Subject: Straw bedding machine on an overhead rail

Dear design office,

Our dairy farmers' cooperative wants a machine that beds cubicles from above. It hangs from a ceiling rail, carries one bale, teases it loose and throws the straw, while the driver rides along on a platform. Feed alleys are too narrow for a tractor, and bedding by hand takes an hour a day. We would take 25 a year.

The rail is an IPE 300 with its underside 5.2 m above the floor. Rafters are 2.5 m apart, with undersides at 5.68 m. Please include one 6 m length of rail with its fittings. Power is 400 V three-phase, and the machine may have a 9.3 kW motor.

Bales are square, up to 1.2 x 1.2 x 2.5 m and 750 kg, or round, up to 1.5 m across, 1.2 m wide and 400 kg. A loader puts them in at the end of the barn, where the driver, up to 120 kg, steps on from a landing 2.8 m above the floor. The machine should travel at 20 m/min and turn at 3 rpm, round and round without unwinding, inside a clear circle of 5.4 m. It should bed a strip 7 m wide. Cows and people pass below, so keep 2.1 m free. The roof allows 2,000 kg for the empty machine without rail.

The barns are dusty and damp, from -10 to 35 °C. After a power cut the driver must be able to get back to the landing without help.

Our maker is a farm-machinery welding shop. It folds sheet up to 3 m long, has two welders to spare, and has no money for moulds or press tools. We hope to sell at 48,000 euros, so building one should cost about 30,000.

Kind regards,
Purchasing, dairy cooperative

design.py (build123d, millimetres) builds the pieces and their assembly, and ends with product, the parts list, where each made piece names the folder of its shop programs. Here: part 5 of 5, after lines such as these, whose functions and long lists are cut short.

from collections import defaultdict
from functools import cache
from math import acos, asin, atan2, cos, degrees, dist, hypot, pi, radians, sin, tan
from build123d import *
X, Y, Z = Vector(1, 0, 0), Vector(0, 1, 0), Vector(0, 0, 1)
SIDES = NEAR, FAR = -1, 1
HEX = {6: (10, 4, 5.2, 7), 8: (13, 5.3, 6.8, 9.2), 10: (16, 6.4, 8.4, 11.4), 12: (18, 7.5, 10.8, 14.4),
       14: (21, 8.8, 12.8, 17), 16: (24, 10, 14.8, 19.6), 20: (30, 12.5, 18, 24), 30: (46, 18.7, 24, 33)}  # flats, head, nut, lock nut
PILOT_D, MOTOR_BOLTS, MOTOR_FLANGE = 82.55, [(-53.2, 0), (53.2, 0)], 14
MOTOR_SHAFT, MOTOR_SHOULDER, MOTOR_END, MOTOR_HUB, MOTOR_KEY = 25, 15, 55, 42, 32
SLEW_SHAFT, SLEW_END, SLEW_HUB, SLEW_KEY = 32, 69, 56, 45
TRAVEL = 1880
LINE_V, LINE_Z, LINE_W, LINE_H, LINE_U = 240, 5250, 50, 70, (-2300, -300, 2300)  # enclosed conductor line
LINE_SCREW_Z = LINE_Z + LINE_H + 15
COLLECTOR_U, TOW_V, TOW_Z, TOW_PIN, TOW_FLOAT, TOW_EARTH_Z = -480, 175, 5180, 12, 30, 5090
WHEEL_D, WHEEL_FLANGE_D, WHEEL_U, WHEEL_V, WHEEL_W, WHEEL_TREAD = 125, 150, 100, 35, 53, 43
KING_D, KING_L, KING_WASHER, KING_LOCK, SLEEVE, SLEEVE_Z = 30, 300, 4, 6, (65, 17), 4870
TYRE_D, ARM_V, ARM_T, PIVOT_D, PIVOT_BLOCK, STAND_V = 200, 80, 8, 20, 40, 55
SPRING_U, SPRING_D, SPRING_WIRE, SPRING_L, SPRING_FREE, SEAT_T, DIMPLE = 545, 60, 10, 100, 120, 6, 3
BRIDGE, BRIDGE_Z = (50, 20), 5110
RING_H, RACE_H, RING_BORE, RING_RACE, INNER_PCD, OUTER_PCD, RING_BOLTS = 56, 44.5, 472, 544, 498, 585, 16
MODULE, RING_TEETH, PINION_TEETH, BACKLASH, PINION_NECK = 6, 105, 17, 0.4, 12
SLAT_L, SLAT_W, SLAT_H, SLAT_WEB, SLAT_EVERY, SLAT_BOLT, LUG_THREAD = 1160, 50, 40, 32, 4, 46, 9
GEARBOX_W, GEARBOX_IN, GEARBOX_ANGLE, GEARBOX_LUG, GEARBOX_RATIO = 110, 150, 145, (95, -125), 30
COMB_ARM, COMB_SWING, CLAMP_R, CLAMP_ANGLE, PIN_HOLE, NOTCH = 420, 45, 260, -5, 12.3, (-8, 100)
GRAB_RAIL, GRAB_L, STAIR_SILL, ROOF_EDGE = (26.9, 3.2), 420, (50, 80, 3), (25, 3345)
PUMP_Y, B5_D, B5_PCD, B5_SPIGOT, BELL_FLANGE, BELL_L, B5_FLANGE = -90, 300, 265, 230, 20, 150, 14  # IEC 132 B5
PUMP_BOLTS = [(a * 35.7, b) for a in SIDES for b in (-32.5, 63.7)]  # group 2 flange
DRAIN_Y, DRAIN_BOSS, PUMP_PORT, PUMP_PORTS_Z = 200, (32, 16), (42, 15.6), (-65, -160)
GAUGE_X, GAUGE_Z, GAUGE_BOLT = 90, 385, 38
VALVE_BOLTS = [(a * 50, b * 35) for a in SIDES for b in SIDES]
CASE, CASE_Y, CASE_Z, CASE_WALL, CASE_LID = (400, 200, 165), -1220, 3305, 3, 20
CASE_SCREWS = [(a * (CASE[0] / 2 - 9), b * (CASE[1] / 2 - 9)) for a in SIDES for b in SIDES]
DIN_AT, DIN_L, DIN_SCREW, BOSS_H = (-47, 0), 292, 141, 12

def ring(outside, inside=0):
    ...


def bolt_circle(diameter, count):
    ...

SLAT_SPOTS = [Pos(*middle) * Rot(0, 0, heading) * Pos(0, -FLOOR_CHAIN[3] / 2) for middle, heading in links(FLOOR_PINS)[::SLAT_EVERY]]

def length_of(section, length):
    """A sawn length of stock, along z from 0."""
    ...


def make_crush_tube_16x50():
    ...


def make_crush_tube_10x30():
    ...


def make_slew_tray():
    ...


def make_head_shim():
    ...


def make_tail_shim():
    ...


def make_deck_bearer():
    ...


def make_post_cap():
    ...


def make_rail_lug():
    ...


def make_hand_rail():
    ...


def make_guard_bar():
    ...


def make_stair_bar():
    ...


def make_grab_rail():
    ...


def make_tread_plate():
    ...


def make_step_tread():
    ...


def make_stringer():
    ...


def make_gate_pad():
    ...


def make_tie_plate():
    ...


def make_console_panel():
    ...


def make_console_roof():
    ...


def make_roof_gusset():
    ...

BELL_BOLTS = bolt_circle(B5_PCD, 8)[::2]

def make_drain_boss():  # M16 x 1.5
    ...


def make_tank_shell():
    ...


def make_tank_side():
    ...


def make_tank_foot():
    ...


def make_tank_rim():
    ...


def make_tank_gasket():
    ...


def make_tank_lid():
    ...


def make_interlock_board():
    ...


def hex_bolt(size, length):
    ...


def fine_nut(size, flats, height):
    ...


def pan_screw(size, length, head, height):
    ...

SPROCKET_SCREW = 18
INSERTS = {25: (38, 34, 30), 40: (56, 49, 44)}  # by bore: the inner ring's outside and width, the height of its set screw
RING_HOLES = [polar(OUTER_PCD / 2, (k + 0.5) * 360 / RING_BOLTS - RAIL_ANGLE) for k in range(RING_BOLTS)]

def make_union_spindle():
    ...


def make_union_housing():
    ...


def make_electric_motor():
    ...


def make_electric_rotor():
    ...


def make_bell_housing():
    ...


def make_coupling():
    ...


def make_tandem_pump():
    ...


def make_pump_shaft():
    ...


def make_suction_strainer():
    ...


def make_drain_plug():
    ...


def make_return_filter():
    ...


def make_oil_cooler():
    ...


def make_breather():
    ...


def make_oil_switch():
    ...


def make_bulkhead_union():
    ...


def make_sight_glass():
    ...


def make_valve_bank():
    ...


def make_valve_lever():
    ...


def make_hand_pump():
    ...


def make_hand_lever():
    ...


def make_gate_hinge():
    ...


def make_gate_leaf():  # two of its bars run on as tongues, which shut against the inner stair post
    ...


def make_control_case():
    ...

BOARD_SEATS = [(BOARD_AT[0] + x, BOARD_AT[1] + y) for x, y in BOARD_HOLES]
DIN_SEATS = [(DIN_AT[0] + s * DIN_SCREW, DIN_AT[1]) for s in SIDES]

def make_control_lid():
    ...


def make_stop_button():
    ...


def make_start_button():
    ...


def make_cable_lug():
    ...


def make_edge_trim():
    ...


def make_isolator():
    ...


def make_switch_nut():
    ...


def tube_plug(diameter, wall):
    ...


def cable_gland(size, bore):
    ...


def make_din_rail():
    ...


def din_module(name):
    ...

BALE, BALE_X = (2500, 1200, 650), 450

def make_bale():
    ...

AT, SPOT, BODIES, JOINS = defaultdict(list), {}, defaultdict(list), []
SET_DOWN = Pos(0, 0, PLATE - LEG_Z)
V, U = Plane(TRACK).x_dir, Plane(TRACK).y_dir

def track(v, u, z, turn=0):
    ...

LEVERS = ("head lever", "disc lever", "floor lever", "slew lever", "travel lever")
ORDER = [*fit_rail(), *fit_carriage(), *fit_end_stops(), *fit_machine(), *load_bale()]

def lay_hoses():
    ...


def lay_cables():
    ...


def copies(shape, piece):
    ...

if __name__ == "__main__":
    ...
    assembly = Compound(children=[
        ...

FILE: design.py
        AT["Console roof"][0] * make_console_roof(),  # Console roof-1
        *copies(make_crush_tube_16x50(), "Crush tube 16x50"),  # Crush tube 16x50
        AT["Deck bearer"][0] * make_deck_bearer(),  # Deck bearer-1
        AT["Console panel"][0] * make_console_panel(),  # Console panel-1
        AT["Tread plate"][0] * make_tread_plate(),  # Tread plate-1
        *copies(make_step_tread(), "Step tread"),  # Step tread
        *copies(make_stringer(), "Stringer"),  # Stringer
        AT["Tie plate"][0] * make_tie_plate(),  # Tie plate-1
        AT["Gate pad"][0] * make_gate_pad(),  # Gate pad-1
        AT["Rail lug"][0] * make_rail_lug(),  # Rail lug-1
        AT["Hand rail"][0] * make_hand_rail(),  # Hand rail-1
        *copies(make_guard_bar(), "Guard bar"),  # Guard bar
        *copies(make_stair_bar(), "Stair bar"),  # Stair bar
        AT["Grab rail"][0] * make_grab_rail(),  # Grab rail-1
        AT["Tube plug 27"][0] * tube_plug(*GRAB_RAIL),  # Tube plug 27-1
        *copies(make_post_cap(), "Post cap"),  # Post cap
        *copies(make_roof_gusset(), "Roof gusset"),  # Roof gusset
        *copies(make_valve_lever(), "Valve lever"),  # Valve lever
        AT["DIN rail"][0] * make_din_rail(),  # DIN rail-1
        AT["Breaker"][0] * din_module("Breaker"),  # Breaker-1
        AT["Line contactor"][0] * din_module("Line contactor"),  # Line contactor-1
        AT["Contactor"][0] * din_module("Contactor"),  # Contactor-1
        AT["Supply breaker"][0] * din_module("Supply breaker"),  # Supply breaker-1
        AT["Power supply"][0] * din_module("Power supply"),  # Power supply-1
        AT["Safety relay"][0] * din_module("Safety relay"),  # Safety relay-1
        AT["Earth terminal"][0] * din_module("Earth terminal"),  # Earth terminal-1
        *copies(cable_gland(25, 14.4), "Cable gland M25"),  # Cable gland M25
        *copies(fine_nut(25, 32, 6), "Gland nut M25"),  # Gland nut M25
        *copies(cable_gland(16, 6.2), "Cable gland M16"),  # Cable gland M16
        *copies(fine_nut(16, 20, 5), "Gland nut M16"),  # Gland nut M16
        AT["Valve bank"][0] * make_valve_bank(),  # Valve bank-1
        AT["Hand pump"][0] * make_hand_pump(),  # Hand pump-1
        AT["Hand pump lever"][0] * make_hand_lever(),  # Hand pump lever-1
        AT["Gate hinge"][0] * make_gate_hinge(),  # Gate hinge-1
        AT["Gate leaf"][0] * make_gate_leaf(),  # Gate leaf-1
        AT["Control case"][0] * make_control_case(),  # Control case-1
        *copies(length_of(ring(11, 6.7), 1), "Sealing washer"),  # Sealing washer
        *copies(make_cable_lug(), "Cable lug"),  # Cable lug
        *copies(hex_bolt(6, 16), "Bolt M6x16"),  # Bolt M6x16
        *copies(length_of(ring(11, 6.4), 1), "Toothed lock washer"),  # Toothed lock washer
        AT["Bolt M6x20"][0] * hex_bolt(6, 20),  # Bolt M6x20-1
        AT["Edge trim"][0] * make_edge_trim(),  # Edge trim-1
        *copies(pan_screw(4, 10, 8, 3.1), "Pan screw M4x10"),  # Pan screw M4x10
        AT["Interlock board"][0] * make_interlock_board(),  # Interlock board-1
        *copies(pan_screw(3, 8, 5.6, 2.4), "Pan screw M3x8"),  # Pan screw M3x8
        AT["Control lid"][0] * make_control_lid(),  # Control lid-1
        AT["Isolator"][0] * make_isolator(),  # Isolator-1
        AT["Stop button"][0] * make_stop_button(),  # Stop button-1
        AT["Start button"][0] * make_start_button(),  # Start button-1
        *copies(make_switch_nut(), "Switch nut"),  # Switch nut
        *copies(pan_screw(4, 30, 8, 3.1), "Pan screw M4x30"),  # Pan screw M4x30
        AT["Tank shell"][0] * make_tank_shell(),  # Tank shell-1
        *copies(make_tank_side(), "Tank side"),  # Tank side
        *copies(make_tank_foot(), "Tank foot"),  # Tank foot
        AT["Tank rim"][0] * make_tank_rim(),  # Tank rim-1
        *copies(make_crush_tube_10x30(), "Crush tube 10x30"),  # Crush tube 10x30
        AT["Drain boss"][0] * make_drain_boss(),  # Drain boss-1
        AT["Drain plug"][0] * make_drain_plug(),  # Drain plug-1
        AT["Sight glass"][0] * make_sight_glass(),  # Sight glass-1
        AT["Tank gasket"][0] * make_tank_gasket(),  # Tank gasket-1
        AT["Tank lid"][0] * make_tank_lid(),  # Tank lid-1
        AT["Bell housing"][0] * make_bell_housing(),  # Bell housing-1
        *copies(hex_bolt(12, 20), "Bolt M12x20"),  # Bolt M12x20
        AT["Tandem pump"][0] * make_tandem_pump(),  # Tandem pump-1
        AT["Pump shaft"][0] * make_pump_shaft(),  # Pump shaft-1
        *copies(hex_bolt(8, 35), "Bolt M8x35"),  # Bolt M8x35
        AT["Electric motor"][0] * make_electric_motor(),  # Electric motor-1
        AT["Electric rotor"][0] * make_electric_rotor(),  # Electric rotor-1
        AT["Coupling"][0] * make_coupling(),  # Coupling-1
        *copies(make_suction_strainer(), "Suction strainer"),  # Suction strainer
        AT["Return filter"][0] * make_return_filter(),  # Return filter-1
        AT["Oil cooler"][0] * make_oil_cooler(),  # Oil cooler-1
        AT["Breather"][0] * make_breather(),  # Breather-1
        AT["Oil switch"][0] * make_oil_switch(),  # Oil switch-1
        *copies(make_bulkhead_union(), "Bulkhead union"),  # Bulkhead union
        *copies(fine_nut(20, 27, 6), "Thin nut M20"),  # Thin nut M20
        *copies(hex_bolt(10, 50), "Bolt M10x50"),  # Bolt M10x50
        *copies(make_head_shim(), "Head shim"),  # Head shim
        *copies(make_tail_shim(), "Tail shim"),  # Tail shim
        *copies(hex_bolt(16, 160), "Bolt M16x160"),  # Bolt M16x160
        AT["Bolt M8x40"][0] * hex_bolt(8, 40),  # Bolt M8x40-1
        *copies(hex_bolt(16, 140), "Bolt M16x140"),  # Bolt M16x140
        AT["Bolt M16x200"][0] * hex_bolt(16, 200),  # Bolt M16x200-1
        *copies(hex_bolt(12, 50), "Bolt M12x50"),  # Bolt M12x50
        AT["Union spindle"][0] * make_union_spindle(),  # Union spindle-1
        AT["Union housing"][0] * make_union_housing(),  # Union housing-1
        *copies(hex_bolt(8, 25), "Bolt M8x25"),  # Bolt M8x25
        AT["Slew tray"][0] * make_slew_tray(),  # Slew tray-1
        *copies(hex_bolt(8, 12), "Bolt M8x12"),  # Bolt M8x12
        AT["Bale"][0] * make_bale(),  # Bale-1
    ])

    S235, S355, C45, ALLOY = "mild steel S235", "structural steel S355", "steel C45", "alloy steel 42CrMo4"
    RED, PRIMER, BLACK, ZINC, OILED = "#c9302c paint", "#7d5f63 paint", "#242426 paint", "zinc steel", "blackened steel"

    def made(folder, material=S235, finish=RED, **more):
        return {"folder": folder, "material": material, "finish": finish, **more}

    def bought(name, grams, finish="zinc steel", material="steel", threads=()):
        return {"bought": name, "grams": grams, "finish": finish, "material": material, **({"threads": list(threads)} if threads else {})}

    def thread(size, pitch, start, end, points=((0, 0),), male=False):
        return [{"male": male, "d": size, "pitch": pitch, "from": [*at, start], "to": [*at, end]} for at in points]

    def side_thread(z, shaft, hub):
        return [{"male": False, "d": 8, "pitch": 1.25, "from": [0, hub / 2, z], "to": [0, shaft / 2, z]}]

    def hinge(name, on, copy, axis, **more):
        return {"name": name, "type": "hinge", "on": on, "moves": name, "at": list(SPOT[copy].position), "axis": list(axis), **more}

    def run_to(travel):
        return {"travel": travel, **{f"wheel {k}": travel * 360 / (pi * WHEEL_D) for k in range(1, 9)}}

    HEAD_MOTOR, DISC_MOTOR = (f"orbital hydraulic motor {size} cm3, 225 bar peak, high-pressure shaft seal" for size in (100, 80))
    FLOOR_MOTOR = "orbital hydraulic motor 50 cm3, 175 bar, high-pressure shaft seal"
    HAND_PUMP = "hydraulic hand pump 45 cm3 with check valves and 100 bar relief"
    SAFETY_GATE = "self-closing safety gate 600 x 750, galvanised, with spring hinge"
    SLEW_MOTOR = "orbital hydraulic motor 160 cm3, 175 bar, 32 shaft, high-pressure shaft seal, with double counterbalance valve"
    BRAKE_MOTOR = "orbital hydraulic motor 80 cm3, 175 bar, with spring-applied brake"
    PUMP_MOTOR, PUMP = "three-phase motor IEC 132 B5, 400 V 9300 W, 1450 rpm", "tandem gear pump group 2, 14 + 6 cm3, 18 parallel shaft"
    GEARBOX, RING = "shaft-mounted floor gearbox 30:1, 40 bore, 1500 Nm", "four-point slewing bearing 544, external gear m6 z105, sealed"
    UNION = "four-passage rotary union 250 bar with eight-way slip ring 400 V 25 A"
    VALVE = ("five-section series spool valve 40 L/min with two inlets, reliefs 220 and 170 bar, gauge and neutral switch; "
             "head: detent, free-wheeling, 140 bar cross-port reliefs; discs: detent, free-wheeling, three-way flow control; "
             "floor: detent, three-way flow control, 55 bar cross-port reliefs; slew: spring-centred, three-way flow control, 115 bar cross-port reliefs; "
             "travel: spring-centred, 75 bar cross-port reliefs, 24 V creep solenoid")
    RACE, UCF, UCFL, UCT = "double-row ball bearing 3305-2RS", "flange ball bearing UCF208", "flange ball bearing UCFL205", "take-up ball bearing UCT208"
    ENCLOSURE, GREY, IDLER = "IP65 enclosure 400 x 200 x 185", "#d5d8d8 plastic", "idler sprocket 12B-1, 15 teeth, on a sealed ball bearing, 16 bore"
    SHAFT_END = thread(8, 1.25, MOTOR_END, MOTOR_END - 18)

    product = {
        "name": "Rail-hung straw bedding machine",
        "yearly": 25,
        "pieces": {
            "Limit flag": made("limit_flag", S235, PRIMER),
            "Web rib": made("web_rib", S355, PRIMER),
            "Side tie": made("side_tie", S235, ZINC),
            "Rail hanger": made("rail_hanger", S355, PRIMER),
            "Hanger flange": made("hanger_flange", S355, PRIMER),
            "Tie crush tube": made("tie_crush_tube", S235, ZINC),
            "Line bracket": made("line_bracket", S235, ZINC),
            "Load beam": made("load_beam", S355),
            "Crown plate": made("crown_plate", S355),
            "Hanger cheek": made("hanger_cheek", S355),
            "King pin sleeve": made("king_pin_sleeve", S355),
            "Beam cap": made("beam_cap"),
            "Hanger gusset": made("hanger_gusset", S355),
            "Pivot block": made("pivot_block", S355),
            "Pivot stand": made("pivot_stand", S355),
            "Spring seat": made("spring_seat", S355),
            "Tow arm": made("tow_arm"),
            "Arm bridge": made("arm_bridge", S355, threads=thread(16, 2, 0, BRIDGE[1])),
            "Drive arm": made("drive_arm", S355),
            "Tyre shaft": made("tyre_shaft", ALLOY, ZINC),
            "Tyre spring": made("tyre_spring", "spring steel", BLACK),
            "Pivot pin": made("pivot_pin", C45, ZINC),
            "Crosshead": made("crosshead", S355),
            "Trolley plate": made("trolley_plate", S355),
            "Drop lug": made("drop_lug", S355),
            "Roller lug": made("roller_lug", S355),
            "Roller pad": made("roller_pad", S355),
            "Trolley wheel": made("trolley_wheel", C45, ZINC),
            "Wheel axle": made("wheel_axle", C45, ZINC),
            "Trolley stay": made("trolley_stay"),
            "Slew pinion": made("slew_pinion", ALLOY, OILED),
            "End washer": made("end_washer", S235, ZINC),
            "End stop": made("end_stop", S355, PRIMER),
            "Near wall": made("near_wall"),
            "Far wall": made("far_wall"),
            "Floor pan": made("floor_pan"),
            "Cross member": made("cross_member", S355),
            "Take-up lug": made("take_up_lug", S355),
            "Take-up rail": made("take_up_rail"),
            "Wall rib": made("wall_rib", S355),
            "Head upright": made("head_upright", S355),
            "Wall block": made("wall_block"),
            "Belly beam": made("belly_beam", S355),
            "Head sill": made("head_sill"),
            "Tail sill": made("tail_sill"),
            "Return guide": made("return_guide"),
            "Parking leg": made("parking_leg"),
            "Near cheek": made("near_cheek", S355),
            "Far cheek": made("far_cheek", S355),
            "Stiffener": made("stiffener"),
            "Wall gusset": made("wall_gusset"),
            "Wall bracket": made("wall_bracket"),
            "Track bearer": made("track_bearer"),
            "Head post cap": made("head_post_cap"),
            "Crush tube 6x30": made("crush_tube_6x30"),
            "Crush tube 16x60": made("crush_tube_16x60"),
            "Crush tube 16x100": made("crush_tube_16x100"),
            "Parking foot": made("parking_foot"),
            "Comb boss": made("comb_boss"),
            "Torque block": made("torque_block", S355),
            "Hose bracket": made("hose_bracket"),
            "Wear strip": made("wear_strip", "HDPE", "#c9ccd2 plastic"),
            "Return runner": made("return_runner", "HDPE", "#c9ccd2 plastic"),
            "Idler shaft": made("idler_shaft", C45, BLACK),
            "Sprocket hub": made("sprocket_hub", S355, BLACK),
            "Floor sprocket": made("floor_sprocket", S355, BLACK),
            "Floor shaft": made("floor_shaft", C45, BLACK),
            "Slat": made("slat", S355, BLACK),
            "Hood front": made("hood_front"),
            "Rotor tube": made("rotor_tube", S355),
            "Rotor star": made("rotor_star", S355),
            "Rotor end": made("rotor_end", S355),
            "Rotor shaft": made("rotor_shaft", S355),
            "Spacer": made("spacer", S235, ZINC),
            "Bearing cover": made("bearing_cover"),
            "Chain liner": made("chain_liner"),
            "Liner nose": made("liner_nose"),
            "Jockey block": made("jockey_block", S355, ZINC),
            "Comb bar": made("comb_bar", S355),
            "Comb arm": made("comb_arm", S355),
            "Hood side": made("hood_side"),
            "Tail tube": made("tail_tube"),
            "Tail arm": made("tail_arm"),
            "Tail end plate": made("tail_end_plate"),
            "Tail bar": made("tail_bar"),
            "Tail wall": made("tail_wall"),
            "Tail bar cap": made("tail_bar_cap"),
            "Spreader spar": made("spreader_spar", S355),
            "Disc arm": made("disc_arm", S355),
            "Spreader heel": made("spreader_heel"),
            "Heel bar": made("heel_bar"),
            "Pedestal leg": made("pedestal_leg"),
            "Spreader strut": made("spreader_strut"),
            "Crush tube 10x60": made("crush_tube_10x60"),
            "Spar cap": made("spar_cap"),
            "Chute": made("chute"),
            "Chute rib": made("chute_rib"),
            "Chute ridge": made("chute_ridge"),
            "Pedestal top": made("pedestal_top"),
            "Disc": made("disc"),
            "Disc drum": made("disc_drum"),
            "Drum lid": made("drum_lid"),
            "Disc vane": made("disc_vane"),
            "Disc hub": made("disc_hub", S355),
            "Paddle": made("paddle", "rubber NR", "#5c584a rubber"),
            "Paddle clamp": made("paddle_clamp", S235, ZINC),
            "Wing": made("wing"),
            "Slew plate": made("slew_plate", S355),
            "Tail beam": made("tail_beam", S355),
            "Middle beam": made("middle_beam", S355),
            "Head beam": made("head_beam", S355),
            "Head post": made("head_post", S355),
            "Tail post": made("tail_post", S355),
            "Side beam": made("side_beam", S355),
            "Top rail": made("top_rail"),
            "Brace foot": made("brace_foot"),
            "Slew doubler": made("slew_doubler", S355),
            "Slew seat": made("slew_seat", S355),
            "Slew bearer": made("slew_bearer", S355),
            "Knee brace": made("knee_brace"),
            "Tail post cap": made("tail_post_cap"),
            "Long brace": made("long_brace"),
            "Grab rail boss": made("grab_rail_boss"),
            "Crush tube 16x40": made("crush_tube_16x40"),
            "Corner plate": made("corner_plate"),
            "Corner gusset": made("corner_gusset"),
            "Crush tube 10x40": made("crush_tube_10x40"),
            "Head shim": made("head_shim", S235, ZINC),
            "Tail shim": made("tail_shim", S235, ZINC),
            "Deck": made("deck"),
            "Outer console post": made("outer_console_post", S355),
            "Inner console post": made("inner_console_post", S355),
            "Rail post": made("rail_post"),
            "Stair": made("stair"),
            "Stair sill": made("stair_sill"),
            "Stair post": made("stair_post"),
            "Console roof": made("console_roof"),
            "Crush tube 16x50": made("crush_tube_16x50"),
            "Deck bearer": made("deck_bearer"),
            "Console panel": made("console_panel"),
            "Tread plate": made("tread_plate"),
            "Step tread": made("step_tread"),
            "Stringer": made("stringer"),
            "Tie plate": made("tie_plate"),
            "Gate pad": made("gate_pad"),
            "Rail lug": made("rail_lug"),
            "Hand rail": made("hand_rail"),
            "Guard bar": made("guard_bar", S355),
            "Stair bar": made("stair_bar"),
            "Grab rail": made("grab_rail"),
            "Post cap": made("post_cap"),
            "Roof gusset": made("roof_gusset"),
            "Interlock board": made("interlock_board", "FR4", "green plastic"),
            "Tank shell": made("tank_shell"),
            "Tank side": made("tank_side"),
            "Tank foot": made("tank_foot"),
            "Tank rim": made("tank_rim"),
            "Crush tube 10x30": made("crush_tube_10x30"),
            "Drain boss": made("drain_boss"),
            "Tank gasket": made("tank_gasket", "rubber NBR", "black rubber"),
            "Tank lid": made("tank_lid"),
            "Slew tray": made("slew_tray"),
            "Rail": bought("IPE 300 beam S355, 6 m, cut and drilled", 253000, PRIMER, S355),
            "Conductor line": bought("enclosed four-pole conductor line 400 V 40 A with hanger clips", 10000, "#b9bab6 plastic", "PVC", [
                {"male": False, "d": 8, "pitch": 1.25, "from": [30, u, LINE_SCREW_Z - LINE_Z], "to": [10, u, LINE_SCREW_Z - LINE_Z]} for u in LINE_U]),
            "Travel motor": bought(BRAKE_MOTOR, 8500, BLACK, "cast iron"),
            "Travel motor shaft": bought(BRAKE_MOTOR, 550, "steel", threads=SHAFT_END),
            "Washer M12": {"bought": "ISO7089 M12"},
            "Washer M10": {"bought": "ISO7089 M10"},
            "Washer M16": {"bought": "ISO7089 M16"},
            "Travel sprocket": bought("sprocket 10B-1, 11 teeth, keyed 25 bore", 220, OILED, threads=side_thread(SPROCKET_SCREW, 25, 39)),
            "Set screw": {"bought": "ISO4026 M8x8"},
            "Oval bearing": bought(UCFL, 470, RED, "cast iron"),
            "Oval bearing ring": bought(UCFL, 130, "steel", threads=side_thread(INSERTS[25][2], 25, 38)),
            "Tyre sprocket": bought("sprocket 10B-1, 33 teeth, keyed 25 bore", 1800, OILED, threads=side_thread(SPROCKET_SCREW, 25, 60)),
            "Drive tyre": bought("polyurethane drive wheel 200 x 50, keyed 25 bore", 4600, "#a8564a plastic", "cast iron", side_thread(38, 25, 50)),
            "Key 8x90": bought("parallel key DIN 6885 8 x 7 x 90", 39, "steel"),
            "Travel chain": bought("roller chain 10B-1, 50 links", 750, OILED),
            "Circlip 20": {**bought("circlip DIN 471 20 x 1.2", 1.5, OILED, "spring steel"), "flexible": True},
            "Guide roller": bought("cam follower KR30 with M12 x 1.5 stud", 90, "steel", threads=thread(12, 1.5, 8, 25, male=True)),
            "Fine nut M12": bought("all-metal lock nut M12 x 1.5", 16, threads=thread(12, 1.5, 0, 12)),
            "Counter roller": bought("eccentric cam follower KRE47 with M20 x 1.5 stud", 400, "steel", threads=thread(20, 1.5, 19.4, 40.4, male=True)),
            "Fine nut M20": bought("all-metal lock nut M20 x 1.5", 62, threads=thread(20, 1.5, 0, 18)),
            "Wheel bearing": bought(RACE, 220, "steel"),
            "Wheel bearing ring": bought(RACE, 120, "steel"),
            "Circlip 62": {**bought("circlip DIN 472 62 x 2", 11, OILED, "spring steel"), "flexible": True},
            "Circlip 25": {**bought("circlip DIN 471 25 x 1.2", 2, OILED, "spring steel"), "flexible": True},
            "Stay bolt M16x240": bought("hexagon bolt ISO 4014 M16 x 240, 8.8", 405, threads=thread(16, 2, -183, -240, male=True)),
            "King bolt": bought("hexagon bolt ISO 4014 M30 x 300, 10.9, with split pin hole", 1850, OILED, threads=thread(30, 3.5, 85 - KING_L, -KING_L, male=True)),
            "Washer M30": bought("hardened washer ISO 7089 M30, 300 HV", 54),
            "Castle nut M30": bought("castle nut DIN 935 M30, class 10", 260, threads=thread(30, 3.5, 0, HEX[KING_D][3])),
            "Spring pin": bought("spring pin ISO 8752 6 x 45", 6, OILED, "spring steel"),
            "Lock nut M20": bought("lock nut ISO 7040 M20, class 10", 65, threads=thread(20, 2.5, 0, HEX[20][3])),
            "Limit switch": bought("inductive limit switch M18, non-flush, 12 mm range, 24 V, three-wire PNP 200 mA, normally closed", 110, "chrome", "brass", thread(18, 1, 0, -57, male=True)),
            "Collector": bought("four-pole current collector trolley 400 V 40 A, with towing pin and 25 A aM motor fuses", 1100, "#4d5154 plastic", "PA6"),
            "Slew ring": bought(RING, 23000, OILED, threads=thread(12, 1.75, 0, 28, RING_HOLES)),
            "Slew ring inner": bought(RING, 20000, OILED),
            "Slew motor": bought(SLEW_MOTOR, 5800, BLACK, "cast iron"),
            "Slew motor shaft": bought(SLEW_MOTOR, 850, "steel", threads=thread(8, 1.25, SLEW_END, SLEW_END - 18)),
            "Buffer": bought("rubber buffer 50 x 50 with M10 stud", 160, "black rubber", "rubber", thread(10, 1.5, 0, -25, male=True)),
            "Take-up bearing": bought(UCT, 2000, BLACK, "cast iron"),
            "Take-up bearing ring": bought(UCT, 400, "steel", threads=side_thread(INSERTS[40][2], 40, 56)),
            "Floor chain": bought("conveyor chain M40, 80 pitch, 72 links, a tapped attachment on every fourth", 14000, OILED, threads=[
                {"male": False, "d": 8, "pitch": 1.25, "from": list((spot * Pos(0, 0, SLAT_BOLT)).position),
                 "to": list((spot * Pos(0, LUG_THREAD, SLAT_BOLT)).position)} for spot in SLAT_SPOTS]),
            "Key 12x63": bought("parallel key DIN 6885 12 x 8 x 63", 46, "steel"),
            "Flange bearing": bought(UCF, 1500, BLACK, "cast iron"),
            "Flange bearing ring": bought(UCF, 400, "steel", threads=side_thread(INSERTS[40][2], 40, 56)),
            "Key 12x100": bought("parallel key DIN 6885 12 x 8 x 100", 73, "steel"),
            "Gearbox": bought(GEARBOX, 14000, RED, "cast iron", thread(12, 1.75, GEARBOX_W, GEARBOX_W - 26, [(GEARBOX_IN + b, a) for a, b in MOTOR_BOLTS])),
            "Gearbox output": bought(GEARBOX, 6000, "steel"),
            "Gearbox input": bought(GEARBOX, 2000, "steel"),
            "Floor motor": bought(FLOOR_MOTOR, 5100, BLACK, "cast iron"),
            "Floor motor shaft": bought(FLOOR_MOTOR, 550, "steel", threads=SHAFT_END),
            "Key 12x28": bought("parallel key DIN 6885 12 x 8 x 28", 19, "steel"),
            "Rotor sprocket": bought("sprocket 12B-1, 17 teeth, keyed 40 bore", 950, OILED, threads=side_thread(SPROCKET_SCREW, 40, 70)),
            "Head motor": bought(HEAD_MOTOR, 5400, BLACK, "cast iron"),
            "Head motor shaft": bought(HEAD_MOTOR, 550, "steel", threads=SHAFT_END),
            "Disc motor": bought(DISC_MOTOR, 5300, BLACK, "cast iron"),
            "Disc motor shaft": bought(DISC_MOTOR, 550, "steel", threads=SHAFT_END),
            "Jockey sprocket": bought(IDLER, 400, OILED),
            "Jockey sprocket ring": bought(IDLER, 70, "steel"),
            "Motor sprocket": bought("sprocket 12B-1, 17 teeth, keyed 25 bore", 980, OILED, threads=side_thread(SPROCKET_SCREW, 25, 60)),
            "Rotor chain": bought("roller chain 12B-1, 82 links", 1900, OILED),
            "Spring tine": bought("double-coil tedder tine, 7 mm wire", 750, BLACK),
            "Tube plug 42": bought("ribbed plug for 42.4 tube", 7, "black plastic", "LDPE"),
            "Tube plug 27": bought("ribbed plug for 26.9 tube", 3, "black plastic", "LDPE"),
            "Valve lever": bought(VALVE, 220, BLACK),
            "DIN rail": bought("DIN rail 35 x 7.5", 95),
            "Breaker": bought("clip-on four-pole RCBO, circuit breaker D25 10 kA with 30 mA residual-current trip, 400 V", 500, GREY, "PA6"),
            "Line contactor": bought("clip-on contactor 400 V 25 A with mirror contact, coil 24 V 5 W", 450, GREY, "PA6"),
            "Contactor": bought("clip-on contactor 400 V 25 A with mirror contact and phase-sensing overload relay, coil 24 V 5 W", 620, GREY, "PA6"),
            "Supply breaker": bought("clip-on two-pole circuit breaker C2 10 kA, 400 V", 240, GREY, "PA6"),
            "Power supply": bought("clip-on power supply 400 V to 24 V 120 W, short-circuit proof", 650, GREY, "PC V0"),
            "Safety relay": bought("clip-on two-channel emergency stop relay 24 V with cross-fault and contactor monitoring", 200, "yellow plastic", "PA6"),
            "Earth terminal": bought("clip-on three-wire earth terminal 4 mm2", 20, "green plastic", "PA6"),
            "Cable gland M25": bought("cable gland M25", 20, "grey plastic", "PA6", thread(25, 1.5, 0, -9, male=True)),
            "Gland nut M25": bought("gland lock nut M25 x 1.5", 3, "grey plastic", "PA6", thread(25, 1.5, 0, 6)),
            "Cable gland M16": bought("cable gland M16", 8, "grey plastic", "PA6", thread(16, 1.5, 0, -9, male=True)),
            "Gland nut M16": bought("gland lock nut M16 x 1.5", 2, "grey plastic", "PA6", thread(16, 1.5, 0, 5)),
            "Valve bank": bought(VALVE, 13500, BLACK, "cast iron", [
                {"male": False, "d": 8, "pitch": 1.25, "from": [0, *at], "to": [-16, *at]} for at in VALVE_BOLTS]),
            "Hand pump": bought(HAND_PUMP, 2800, BLACK, "cast iron"),
            "Hand pump lever": bought(HAND_PUMP, 600, BLACK),
            "Gate hinge": bought(SAFETY_GATE, 800),
            "Gate leaf": bought(SAFETY_GATE, 5500),
            "Control case": bought(ENCLOSURE, 1150, GREY, "PC V0", [
                *thread(4, 0.7, CASE[2], CASE[2] - 14, CASE_SCREWS), *thread(3, 0.5, BOSS_H, BOSS_H - 8, BOARD_SEATS), *thread(4, 0.7, BOSS_H, BOSS_H - 10, DIN_SEATS)]),
            "Sealing washer": bought("bonded sealing washer M6", 0.5),
            "Cable lug": bought("ring cable lug M6, 4 mm2", 2, "steel", "copper"),
            "Toothed lock washer": bought("toothed lock washer DIN 6798 M6", 0.4),
            "Edge trim": bought("U-section edge trim for 3 mm sheet", 35, "black rubber", "rubber EPDM"),
            "Control lid": bought("lid for " + ENCLOSURE, 370, GREY, "PC V0"),
            "Isolator": bought("lockable three-pole isolator switch 400 V 32 A", 150, "yellow plastic", "PA6", thread(22, 1, 0, -50, male=True)),
            "Stop button": bought("emergency stop button 22 mm, two normally closed contacts, 24 V", 60, "red plastic", "PA6", thread(22, 1, 0, -50, male=True)),
            "Start button": bought("flush push button 22 mm, two normally open contacts, 24 V", 40, "green plastic", "PA6", thread(22, 1, 0, -50, male=True)),
            "Switch nut": bought("ring nut M22 x 1", 3, "black plastic", "PA6", thread(22, 1, 0, 6)),
            "Drain plug": bought("drain plug M16 x 1.5 with captive seal", 40, threads=thread(16, 1.5, 0, -16, male=True)),
            "Sight glass": bought("oil sight glass 76 with sealed M10 studs", 130, "aluminium", "aluminium",
                                  thread(10, 1.5, 0, -17, [(0, s * GAUGE_BOLT) for s in SIDES], male=True)),
            "Bell housing": bought("bell housing IEC 132 to pump group 2, with tank seal", 4000, "aluminium", "aluminium", [
                *thread(8, 1.25, -BELL_L, 16 - BELL_L, PUMP_BOLTS), *thread(12, 1.75, 0, -18, bolt_circle(B5_PCD, 4)), *thread(12, 1.75, -BELL_FLANGE, 18 - BELL_FLANGE, BELL_BOLTS)]),
            "Tandem pump": bought(PUMP, 5000, "aluminium", "aluminium", [
                {"male": False, "d": 26, "pitch": 1.5, "from": [-PUMP_PORT[0], PUMP_PORT[1], z], "to": [16 - PUMP_PORT[0], PUMP_PORT[1], z]} for z in PUMP_PORTS_Z]),
            "Pump shaft": bought(PUMP, 700, "steel"),
            "Electric motor": bought(PUMP_MOTOR, 46000, BLACK, "aluminium"),
            "Electric rotor": bought(PUMP_MOTOR, 18000, "steel"),
            "Coupling": bought("jaw coupling 38 / 18, steel hubs, DIN 6885 keyways", 2200, "steel", threads=side_thread(-52, 38, 64)),
            "Suction strainer": bought("suction strainer 25 L/min on a swivel elbow M26 x 1.5", 300, threads=thread(26, 1.5, 0, -14, male=True)),
            "Return filter": bought("tank-top return filter 60 L/min", 900, "aluminium", "aluminium"),
            "Oil cooler": bought("air-blast oil cooler 80 W/K, 40 L/min, with bypass, thermostat and 24 V 60 W fan", 4500, BLACK, "aluminium"),
            "Breather": bought("filler breather M20", 70, "black plastic", "PA6", thread(20, 1.5, 0, -12, male=True)),
            "Oil switch": bought("oil level and temperature switch 24 V, M20", 200, "brass", "brass", thread(20, 1.5, 0, -12, male=True)),
            "Bulkhead union": bought("hydraulic bulkhead union M20", 120, threads=thread(20, 1.5, 0, -28, male=True)),
            "Thin nut M20": bought("bulkhead nut M20 x 1.5", 14, threads=thread(20, 1.5, 0, 6)),
            "Union spindle": bought(UNION, 5000, "steel"),
            "Union housing": bought(UNION, 4000, BLACK, "aluminium"),
            "Bale": {**bought("square straw bale 2500 x 1200 x 650", 290000, "#b3a066 paint", "straw"), "prop": True},
            "Bolt M10x30": {"bought": "ISO4017 M10x30"},
            "Bolt M10x50": {"bought": "ISO4017 M10x50"},
            "Bolt M10x55": {"bought": "ISO4017 M10x55"},
            "Bolt M10x60": {"bought": "ISO4017 M10x60"},
            "Bolt M10x80": {"bought": "ISO4017 M10x80"},
            "Bolt M10x100": {"bought": "ISO4017 M10x100"},
            "Bolt M10x120": {"bought": "ISO4017 M10x120"},

            "Bolt M12x100": {"bought": "ISO4017 M12x100"},
            "Bolt M12x20": {"bought": "ISO4017 M12x20"},
            "Bolt M12x30": {"bought": "ISO4017 M12x30"},
            "Bolt M12x35": {"bought": "ISO4017 M12x35"},
            "Bolt M12x40": {"bought": "ISO4017 M12x40"},
            "Bolt M12x45": {"bought": "ISO4017 M12x45"},
            "Bolt M12x50": {"bought": "ISO4017 M12x50"},
            "Bolt M12x65": {"bought": "ISO4017 M12x65"},
            "Bolt M14x40": {"bought": "ISO4017 M14x40"},
            "Bolt M16x140": {"bought": "ISO4017 M16x140"},
            "Bolt M16x160": {"bought": "ISO4017 M16x160"},
            "Bolt M16x180": {"bought": "ISO4017 M16x180"},
            "Bolt M16x200": {"bought": "ISO4017 M16x200"},
            "Bolt M16x40": {"bought": "ISO4017 M16x40 with thread lock"},
            "Bolt M16x45": {"bought": "ISO4017 M16x45"},
            "Bolt M16x50": {"bought": "ISO4017 M16x50"},
            "Bolt M16x70": {"bought": "ISO4017 M16x70"},
            "Bolt M20x160": {"bought": "ISO4017 M20x160"},
            "Bolt M6x16": {"bought": "ISO4017 M6x16"},
            "Bolt M6x20": {"bought": "ISO4017 M6x20"},
            "Bolt M8x12": {"bought": "ISO4017 M8x12 with thread lock"},
            "Bolt M8x16": {"bought": "ISO4017 M8x16 with thread lock"},
            "Bolt M8x20": {"bought": "ISO4017 M8x20"},
            "Bolt M8x25": {"bought": "ISO4017 M8x25"},
            "Bolt M8x30": {"bought": "ISO4017 M8x30"},
            "Bolt M8x35": {"bought": "ISO4017 M8x35"},
            "Bolt M8x40": {"bought": "ISO4017 M8x40"},
            "Bolt M8x60": {"bought": "ISO4017 M8x60"},
            "Bolt M8x70": {"bought": "ISO4017 M8x70"},
            "Bolt M8x90": {"bought": "ISO4017 M8x90"},
            "Lock nut M10": {"bought": "ISO7040 M10"},
            "Lock nut M12": {"bought": "ISO7040 M12"},
            "Lock nut M14": {"bought": "ISO7040 M14"},
            "Lock nut M16": {"bought": "ISO7040 M16"},
            "Lock nut M6": {"bought": "ISO7040 M6"},
            "Lock nut M8": {"bought": "ISO7040 M8"},
            "Nut M16": {"bought": "ISO4032 M16"},
            "Nut M20": {"bought": "ISO4032 M20"},
            "Pan screw M3x8": {"bought": "ISO7045 M3x8"},
            "Pan screw M4x10": {"bought": "ISO7045 M4x10"},
            "Pan screw M4x30": {"bought": "ISO7045 M4x30"},
            "Sunk screw M6x20": {"bought": "ISO10642 M6x20"},
            "Sunk screw M6x65": {"bought": "ISO10642 M6x65"},
        },
        # Guide and counter rollers turn on their own needle bearings; each is one piece with its stud
        "bodies": dict(BODIES),
        # The tube plugs grip by ribs that stand 0.5 proud; they are drawn squeezed to the bore
        # The tank gasket is drawn as cut, and its screws squeeze it to 1.6; the seal rings of lid fittings and glands are left off
        # Screws in tapped steel go in with thread locker, which also seals the tank rim's holes; the slew ring's bolts are class 10.9.
        # The king bolts are drawn up to 200 kN: load and roll moment (12 kN and 1.7 kNm each) do not open the joint, and the trolleys do not swivel.
        "joins": JOINS,
        "joints": [
            {"name": "travel", "type": "slide", "on": "rail", "moves": "carriage", "at": list(SPOT["Rail-1"].position), "axis": list(U), "range": [-TRAVEL, TRAVEL]},
            {"name": "slew", "type": "hinge", "on": "carriage", "moves": "frame", "at": list(SPOT["Slew ring-1"].position + RING_H / 2 * Z), "axis": [0, 0, 1]},
            hinge("floor", "frame", "Floor shaft-1", -Y),
            hinge("lower rotor", "frame", "Rotor shaft-1", -Y),
            hinge("upper rotor", "frame", "Rotor shaft-2", -Y),
            hinge("near disc", "frame", "Disc motor shaft-1", Z),
            hinge("far disc", "frame", "Disc motor shaft-2", -Z),
            hinge("idler", "frame", "Idler shaft-1", -Y),
            hinge("floor motor", "frame", "Floor motor shaft-1", -Y),
            hinge("rotor motor", "frame", "Head motor shaft-1", -Y),
            hinge("jockey", "frame", "Jockey sprocket-1", -Y),
            hinge("comb", "frame", "Comb arm-1", -Y, range=[0, COMB_SWING], holds_by=["Comb arm-1", "Near cheek-1"]),
            {"name": "collector", "type": "slide", "on": "rail", "moves": "collector", "at": list(SPOT["Collector-1"].position), "axis": list(U), "range": [-TRAVEL, TRAVEL]},
            hinge("pinion", "carriage", "Slew motor shaft-1", Z),
            hinge("pump", "frame", "Electric rotor-1", Z),
            # The arm has no stop of its own: its spring holds the tyre on the rail, and this is how far it gives.
            hinge("arm", "carriage", "Pivot pin-1", V, range=[-1.5, 0]),
            hinge("tyre", "arm", "Tyre shaft-1", V),
            hinge("travel motor", "arm", "Travel motor shaft-1", V),
            *[hinge(f"wheel {k}", "carriage", f"Wheel bearing-{k}", -V) for k in range(1, 9)],
            # Head, disc and floor levers stay in their detents. Slew and travel levers are held in neutral only, and spring back there
            *[hinge(name, "frame", f"Valve lever-{k}", Y, range=[-8, 8], holds_by=[f"Valve lever-{k}", "Valve bank-1"]) for k, name in enumerate(LEVERS, 1)],
            hinge("hand lever", "frame", "Hand pump lever-1", Y, range=[0, 40], holds_by=["Hand pump lever-1", "Hand pump-1"]),
            # The spring in its hinge shuts the gate and holds it shut
            hinge("gate", "frame", "Gate leaf-1", Z, range=[0, 90], holds_by=["Gate leaf-1", "Gate hinge-1"]),
        ],
        "loops": [{"between": ["carriage", "collector"], "type": "slot", "at": list((SET_DOWN * track(TOW_V, COLLECTOR_U, TOW_Z)).position), "axis": list(V), "along": [0, 0, 1]}],
        "stops": [{"joint": "travel", "at": -TRAVEL, "between": ["Trolley stay-1", "Buffer-1"]},
                  {"joint": "travel", "at": TRAVEL, "between": ["Trolley stay-4", "Buffer-2"]},
                  {"joint": "gate", "at": 0, "between": ["Gate leaf-1", "Stair post-2"]}],
        "couples": [
            {"follows": "tyre", "drive": "travel", "ratio": 360 / (pi * TYRE_D), "between": ["Drive tyre-1", "Rail-1"], "friction": True},
            {"follows": "travel motor", "drive": "tyre", "between": ["Travel sprocket-1", "Tyre sprocket-1"], "belt": "Travel chain-1"},
            {"follows": "pinion", "drive": "slew", "ratio": -RING_TEETH / PINION_TEETH, "between": ["Slew pinion-1", "Slew ring-1"]},
            {"follows": "floor motor", "drive": "floor", "ratio": GEARBOX_RATIO, "between": ["Gearbox input-1", "Gearbox output-1"], "unit": True},
            {"follows": "idler", "drive": "floor", "between": ["Floor sprocket-1", "Floor sprocket-3"], "belt": "Floor chain-1"},
            {"follows": "idler", "drive": "floor", "between": ["Floor sprocket-2", "Floor sprocket-4"], "belt": "Floor chain-2"},
            {"follows": "upper rotor", "drive": "lower rotor", "between": ["Rotor sprocket-2", "Rotor sprocket-1"], "belt": "Rotor chain-1"},
            {"follows": "rotor motor", "drive": "lower rotor", "between": ["Motor sprocket-1", "Rotor sprocket-1"], "belt": "Rotor chain-1"},
            {"follows": "jockey", "drive": "lower rotor", "between": ["Jockey sprocket-1", "Rotor sprocket-1"], "belt": "Rotor chain-1", "crossed": True},
        ],
        "springs": [{"copy": "Tyre spring-1", "from": ["carriage", list(SPOT["Tyre spring-1"].position)],
                     "to": ["arm", list(SPOT["Tyre spring-1"].position + SPRING_L * Z)]}],
        # 20 L/min turns the rotors' 100 cm3 motor at 200 rpm: 90 bar at rated torque, 140 at peak. Its return feeds the disc section,
        # whose flow control sets the two 80 cm3 disc motors, in series, to 250 rpm or less: 25 bar each, 36 at peak. All three peaks stay under the 220 bar relief.
        # 8 L/min passes in turn through floor (50 cm3, 30:1), slew (160 cm3, 105:17) and travel (80 cm3, 3:1, 200 mm tyre), so each keeps its speed
        # while another runs; what a flow control does not take goes on at the load's pressure. Cross-port reliefs set each axis's peak, whatever runs behind it.
        # The spring presses the tyre on with 4.6 kN: at a friction of 0.6 it grips with 2.6 kN or more both ways. The counterbalance valve holds the slew.
        # A straw bale, square or round (400 kg), puts up to 3.3 kNm on the rail. The ribbed web bears that at 150 MPa and lists 0.8 deg;
        # a wheel then carries 10 kN, half its bearing's static rating.
        "drives": [
            {"joint": "travel", "by": ["Travel motor-1", "Travel motor shaft-1"], "rated": 2000, "peak": 2250, "speed": 333, "brake": True},
            {"joint": "slew", "by": ["Slew motor-1", "Slew motor shaft-1"], "rated": 1200, "peak": 1500, "speed": 18},
            {"joint": "floor", "by": ["Floor motor-1", "Floor motor shaft-1"], "rated": 700, "peak": 1000, "speed": 28},
            {"joint": "lower rotor", "by": ["Head motor-1", "Head motor shaft-1"], "rated": 125, "peak": 190, "speed": 1200},
            {"joint": "near disc", "by": ["Disc motor-1", "Disc motor shaft-1"], "rated": 28, "peak": 40, "speed": 1500},
            {"joint": "far disc", "by": ["Disc motor-2", "Disc motor shaft-2"], "rated": 28, "peak": 40, "speed": 1500},
            {"joint": "pump", "by": ["Electric motor-1", "Electric rotor-1"], "rated": 61, "peak": 140, "speed": 8700},
        ],
        "tools": [{"on": "Floor pan-1", "at": list(SPOT["Floor pan-1"].position + BALE_X * X), "payload_kg": 750}],
        "carries": [{"on": ["Wear strip-1", "Wear strip-2"], "newtons": 7400}, {"on": ["Deck-1"], "newtons": 1200}],
        # 400 V three-phase and earth, 19 A, on 4 mm2 cores: conductor line, collector with 25 A aM fuses, slip ring, isolator, breaker D25, line contactor, contactor, pump motor.
        # 24 V, 5 A, from the power supply behind the supply breaker C2: to the cooler's fan (2.5 A), and to J1 of the interlock board, which feeds the safety relay (J9).
        # Earth goes from the conductor line to rail and carriage, and through the slip ring to the earth terminal, the frame's stud and the motor.
        # The stop button's two contacts go to the safety relay's two channels, on four cores. One of its outputs feeds the line contactor's coil, the other J2.
        # It resets by the start button's second contact, and only through the mirror contacts of both contactors.
        # The start button (J7) pulls in relay K1 and the contactor's coil (J3) only through the valve bank's neutral switch (J8); K1 holds both through the oil switch (J4).
        # Stop button or oil switch stops the pumps, and with them all six hydraulic motors, until the next start; the travel brake closes by its spring.
        # While the start button is held the pumps run past the oil switch, so that the rider can drive to the landing.
        # Each limit switch has 24 V, 0 V and its own signal on J5, through the slip ring, and holds K2 or K3. Their contacts in series feed
        # the valve bank's solenoid (J6); at a flag one lets go, and travel drops to a creep.
        # Oil: the 14 cm3 pump feeds the rotor and disc sections; the 6 cm3 pump feeds the floor motor and, through the rotary union, the slew and travel motors.
        # All of it returns through the cooler, which sheds 3.2 kW at 40 K, and the filter.
        # Without power the hand pump feeds the slew and travel sections: it lifts the brake, and 9 strokes move the machine a metre.
        # The ties that hold hoses and cables to brackets, posts and beams are left off, and so is the oil
        "cables": lay_hoses() + lay_cables(),
        # Each weldment is painted before anything is bolted to it. Chains are laid on open and closed by a connecting link.
        "order": ORDER,
        "show": [
            {"move": {"travel lever": 8, **run_to(1000), "pump": 2160}, "seconds": 2},
            {"move": {"travel lever": 0, "slew lever": 8, "disc lever": 8, "head lever": 8, "slew": -70, "pump": 4320,
                      "lower rotor": 860, "near disc": 1080, "far disc": 1080}, "seconds": 2},
            {"move": {"travel lever": -8, "floor lever": 8, **run_to(-1000), "slew": -180, "floor": 90, "pump": 7560,
                      "lower rotor": 2590, "near disc": 3240, "far disc": 3240}, "seconds": 3, "steady": True},
        ],
        "stands": False,
        # The side ties' outer ends are bolted to roof timbers too, at another height; only the hangers are named
        "mounted": ["Hanger flange-2", "Hanger flange-4", "Hanger flange-6"],
        "spec": {"grams": 1750000, "volts": 400, "watts": 9300},
    }
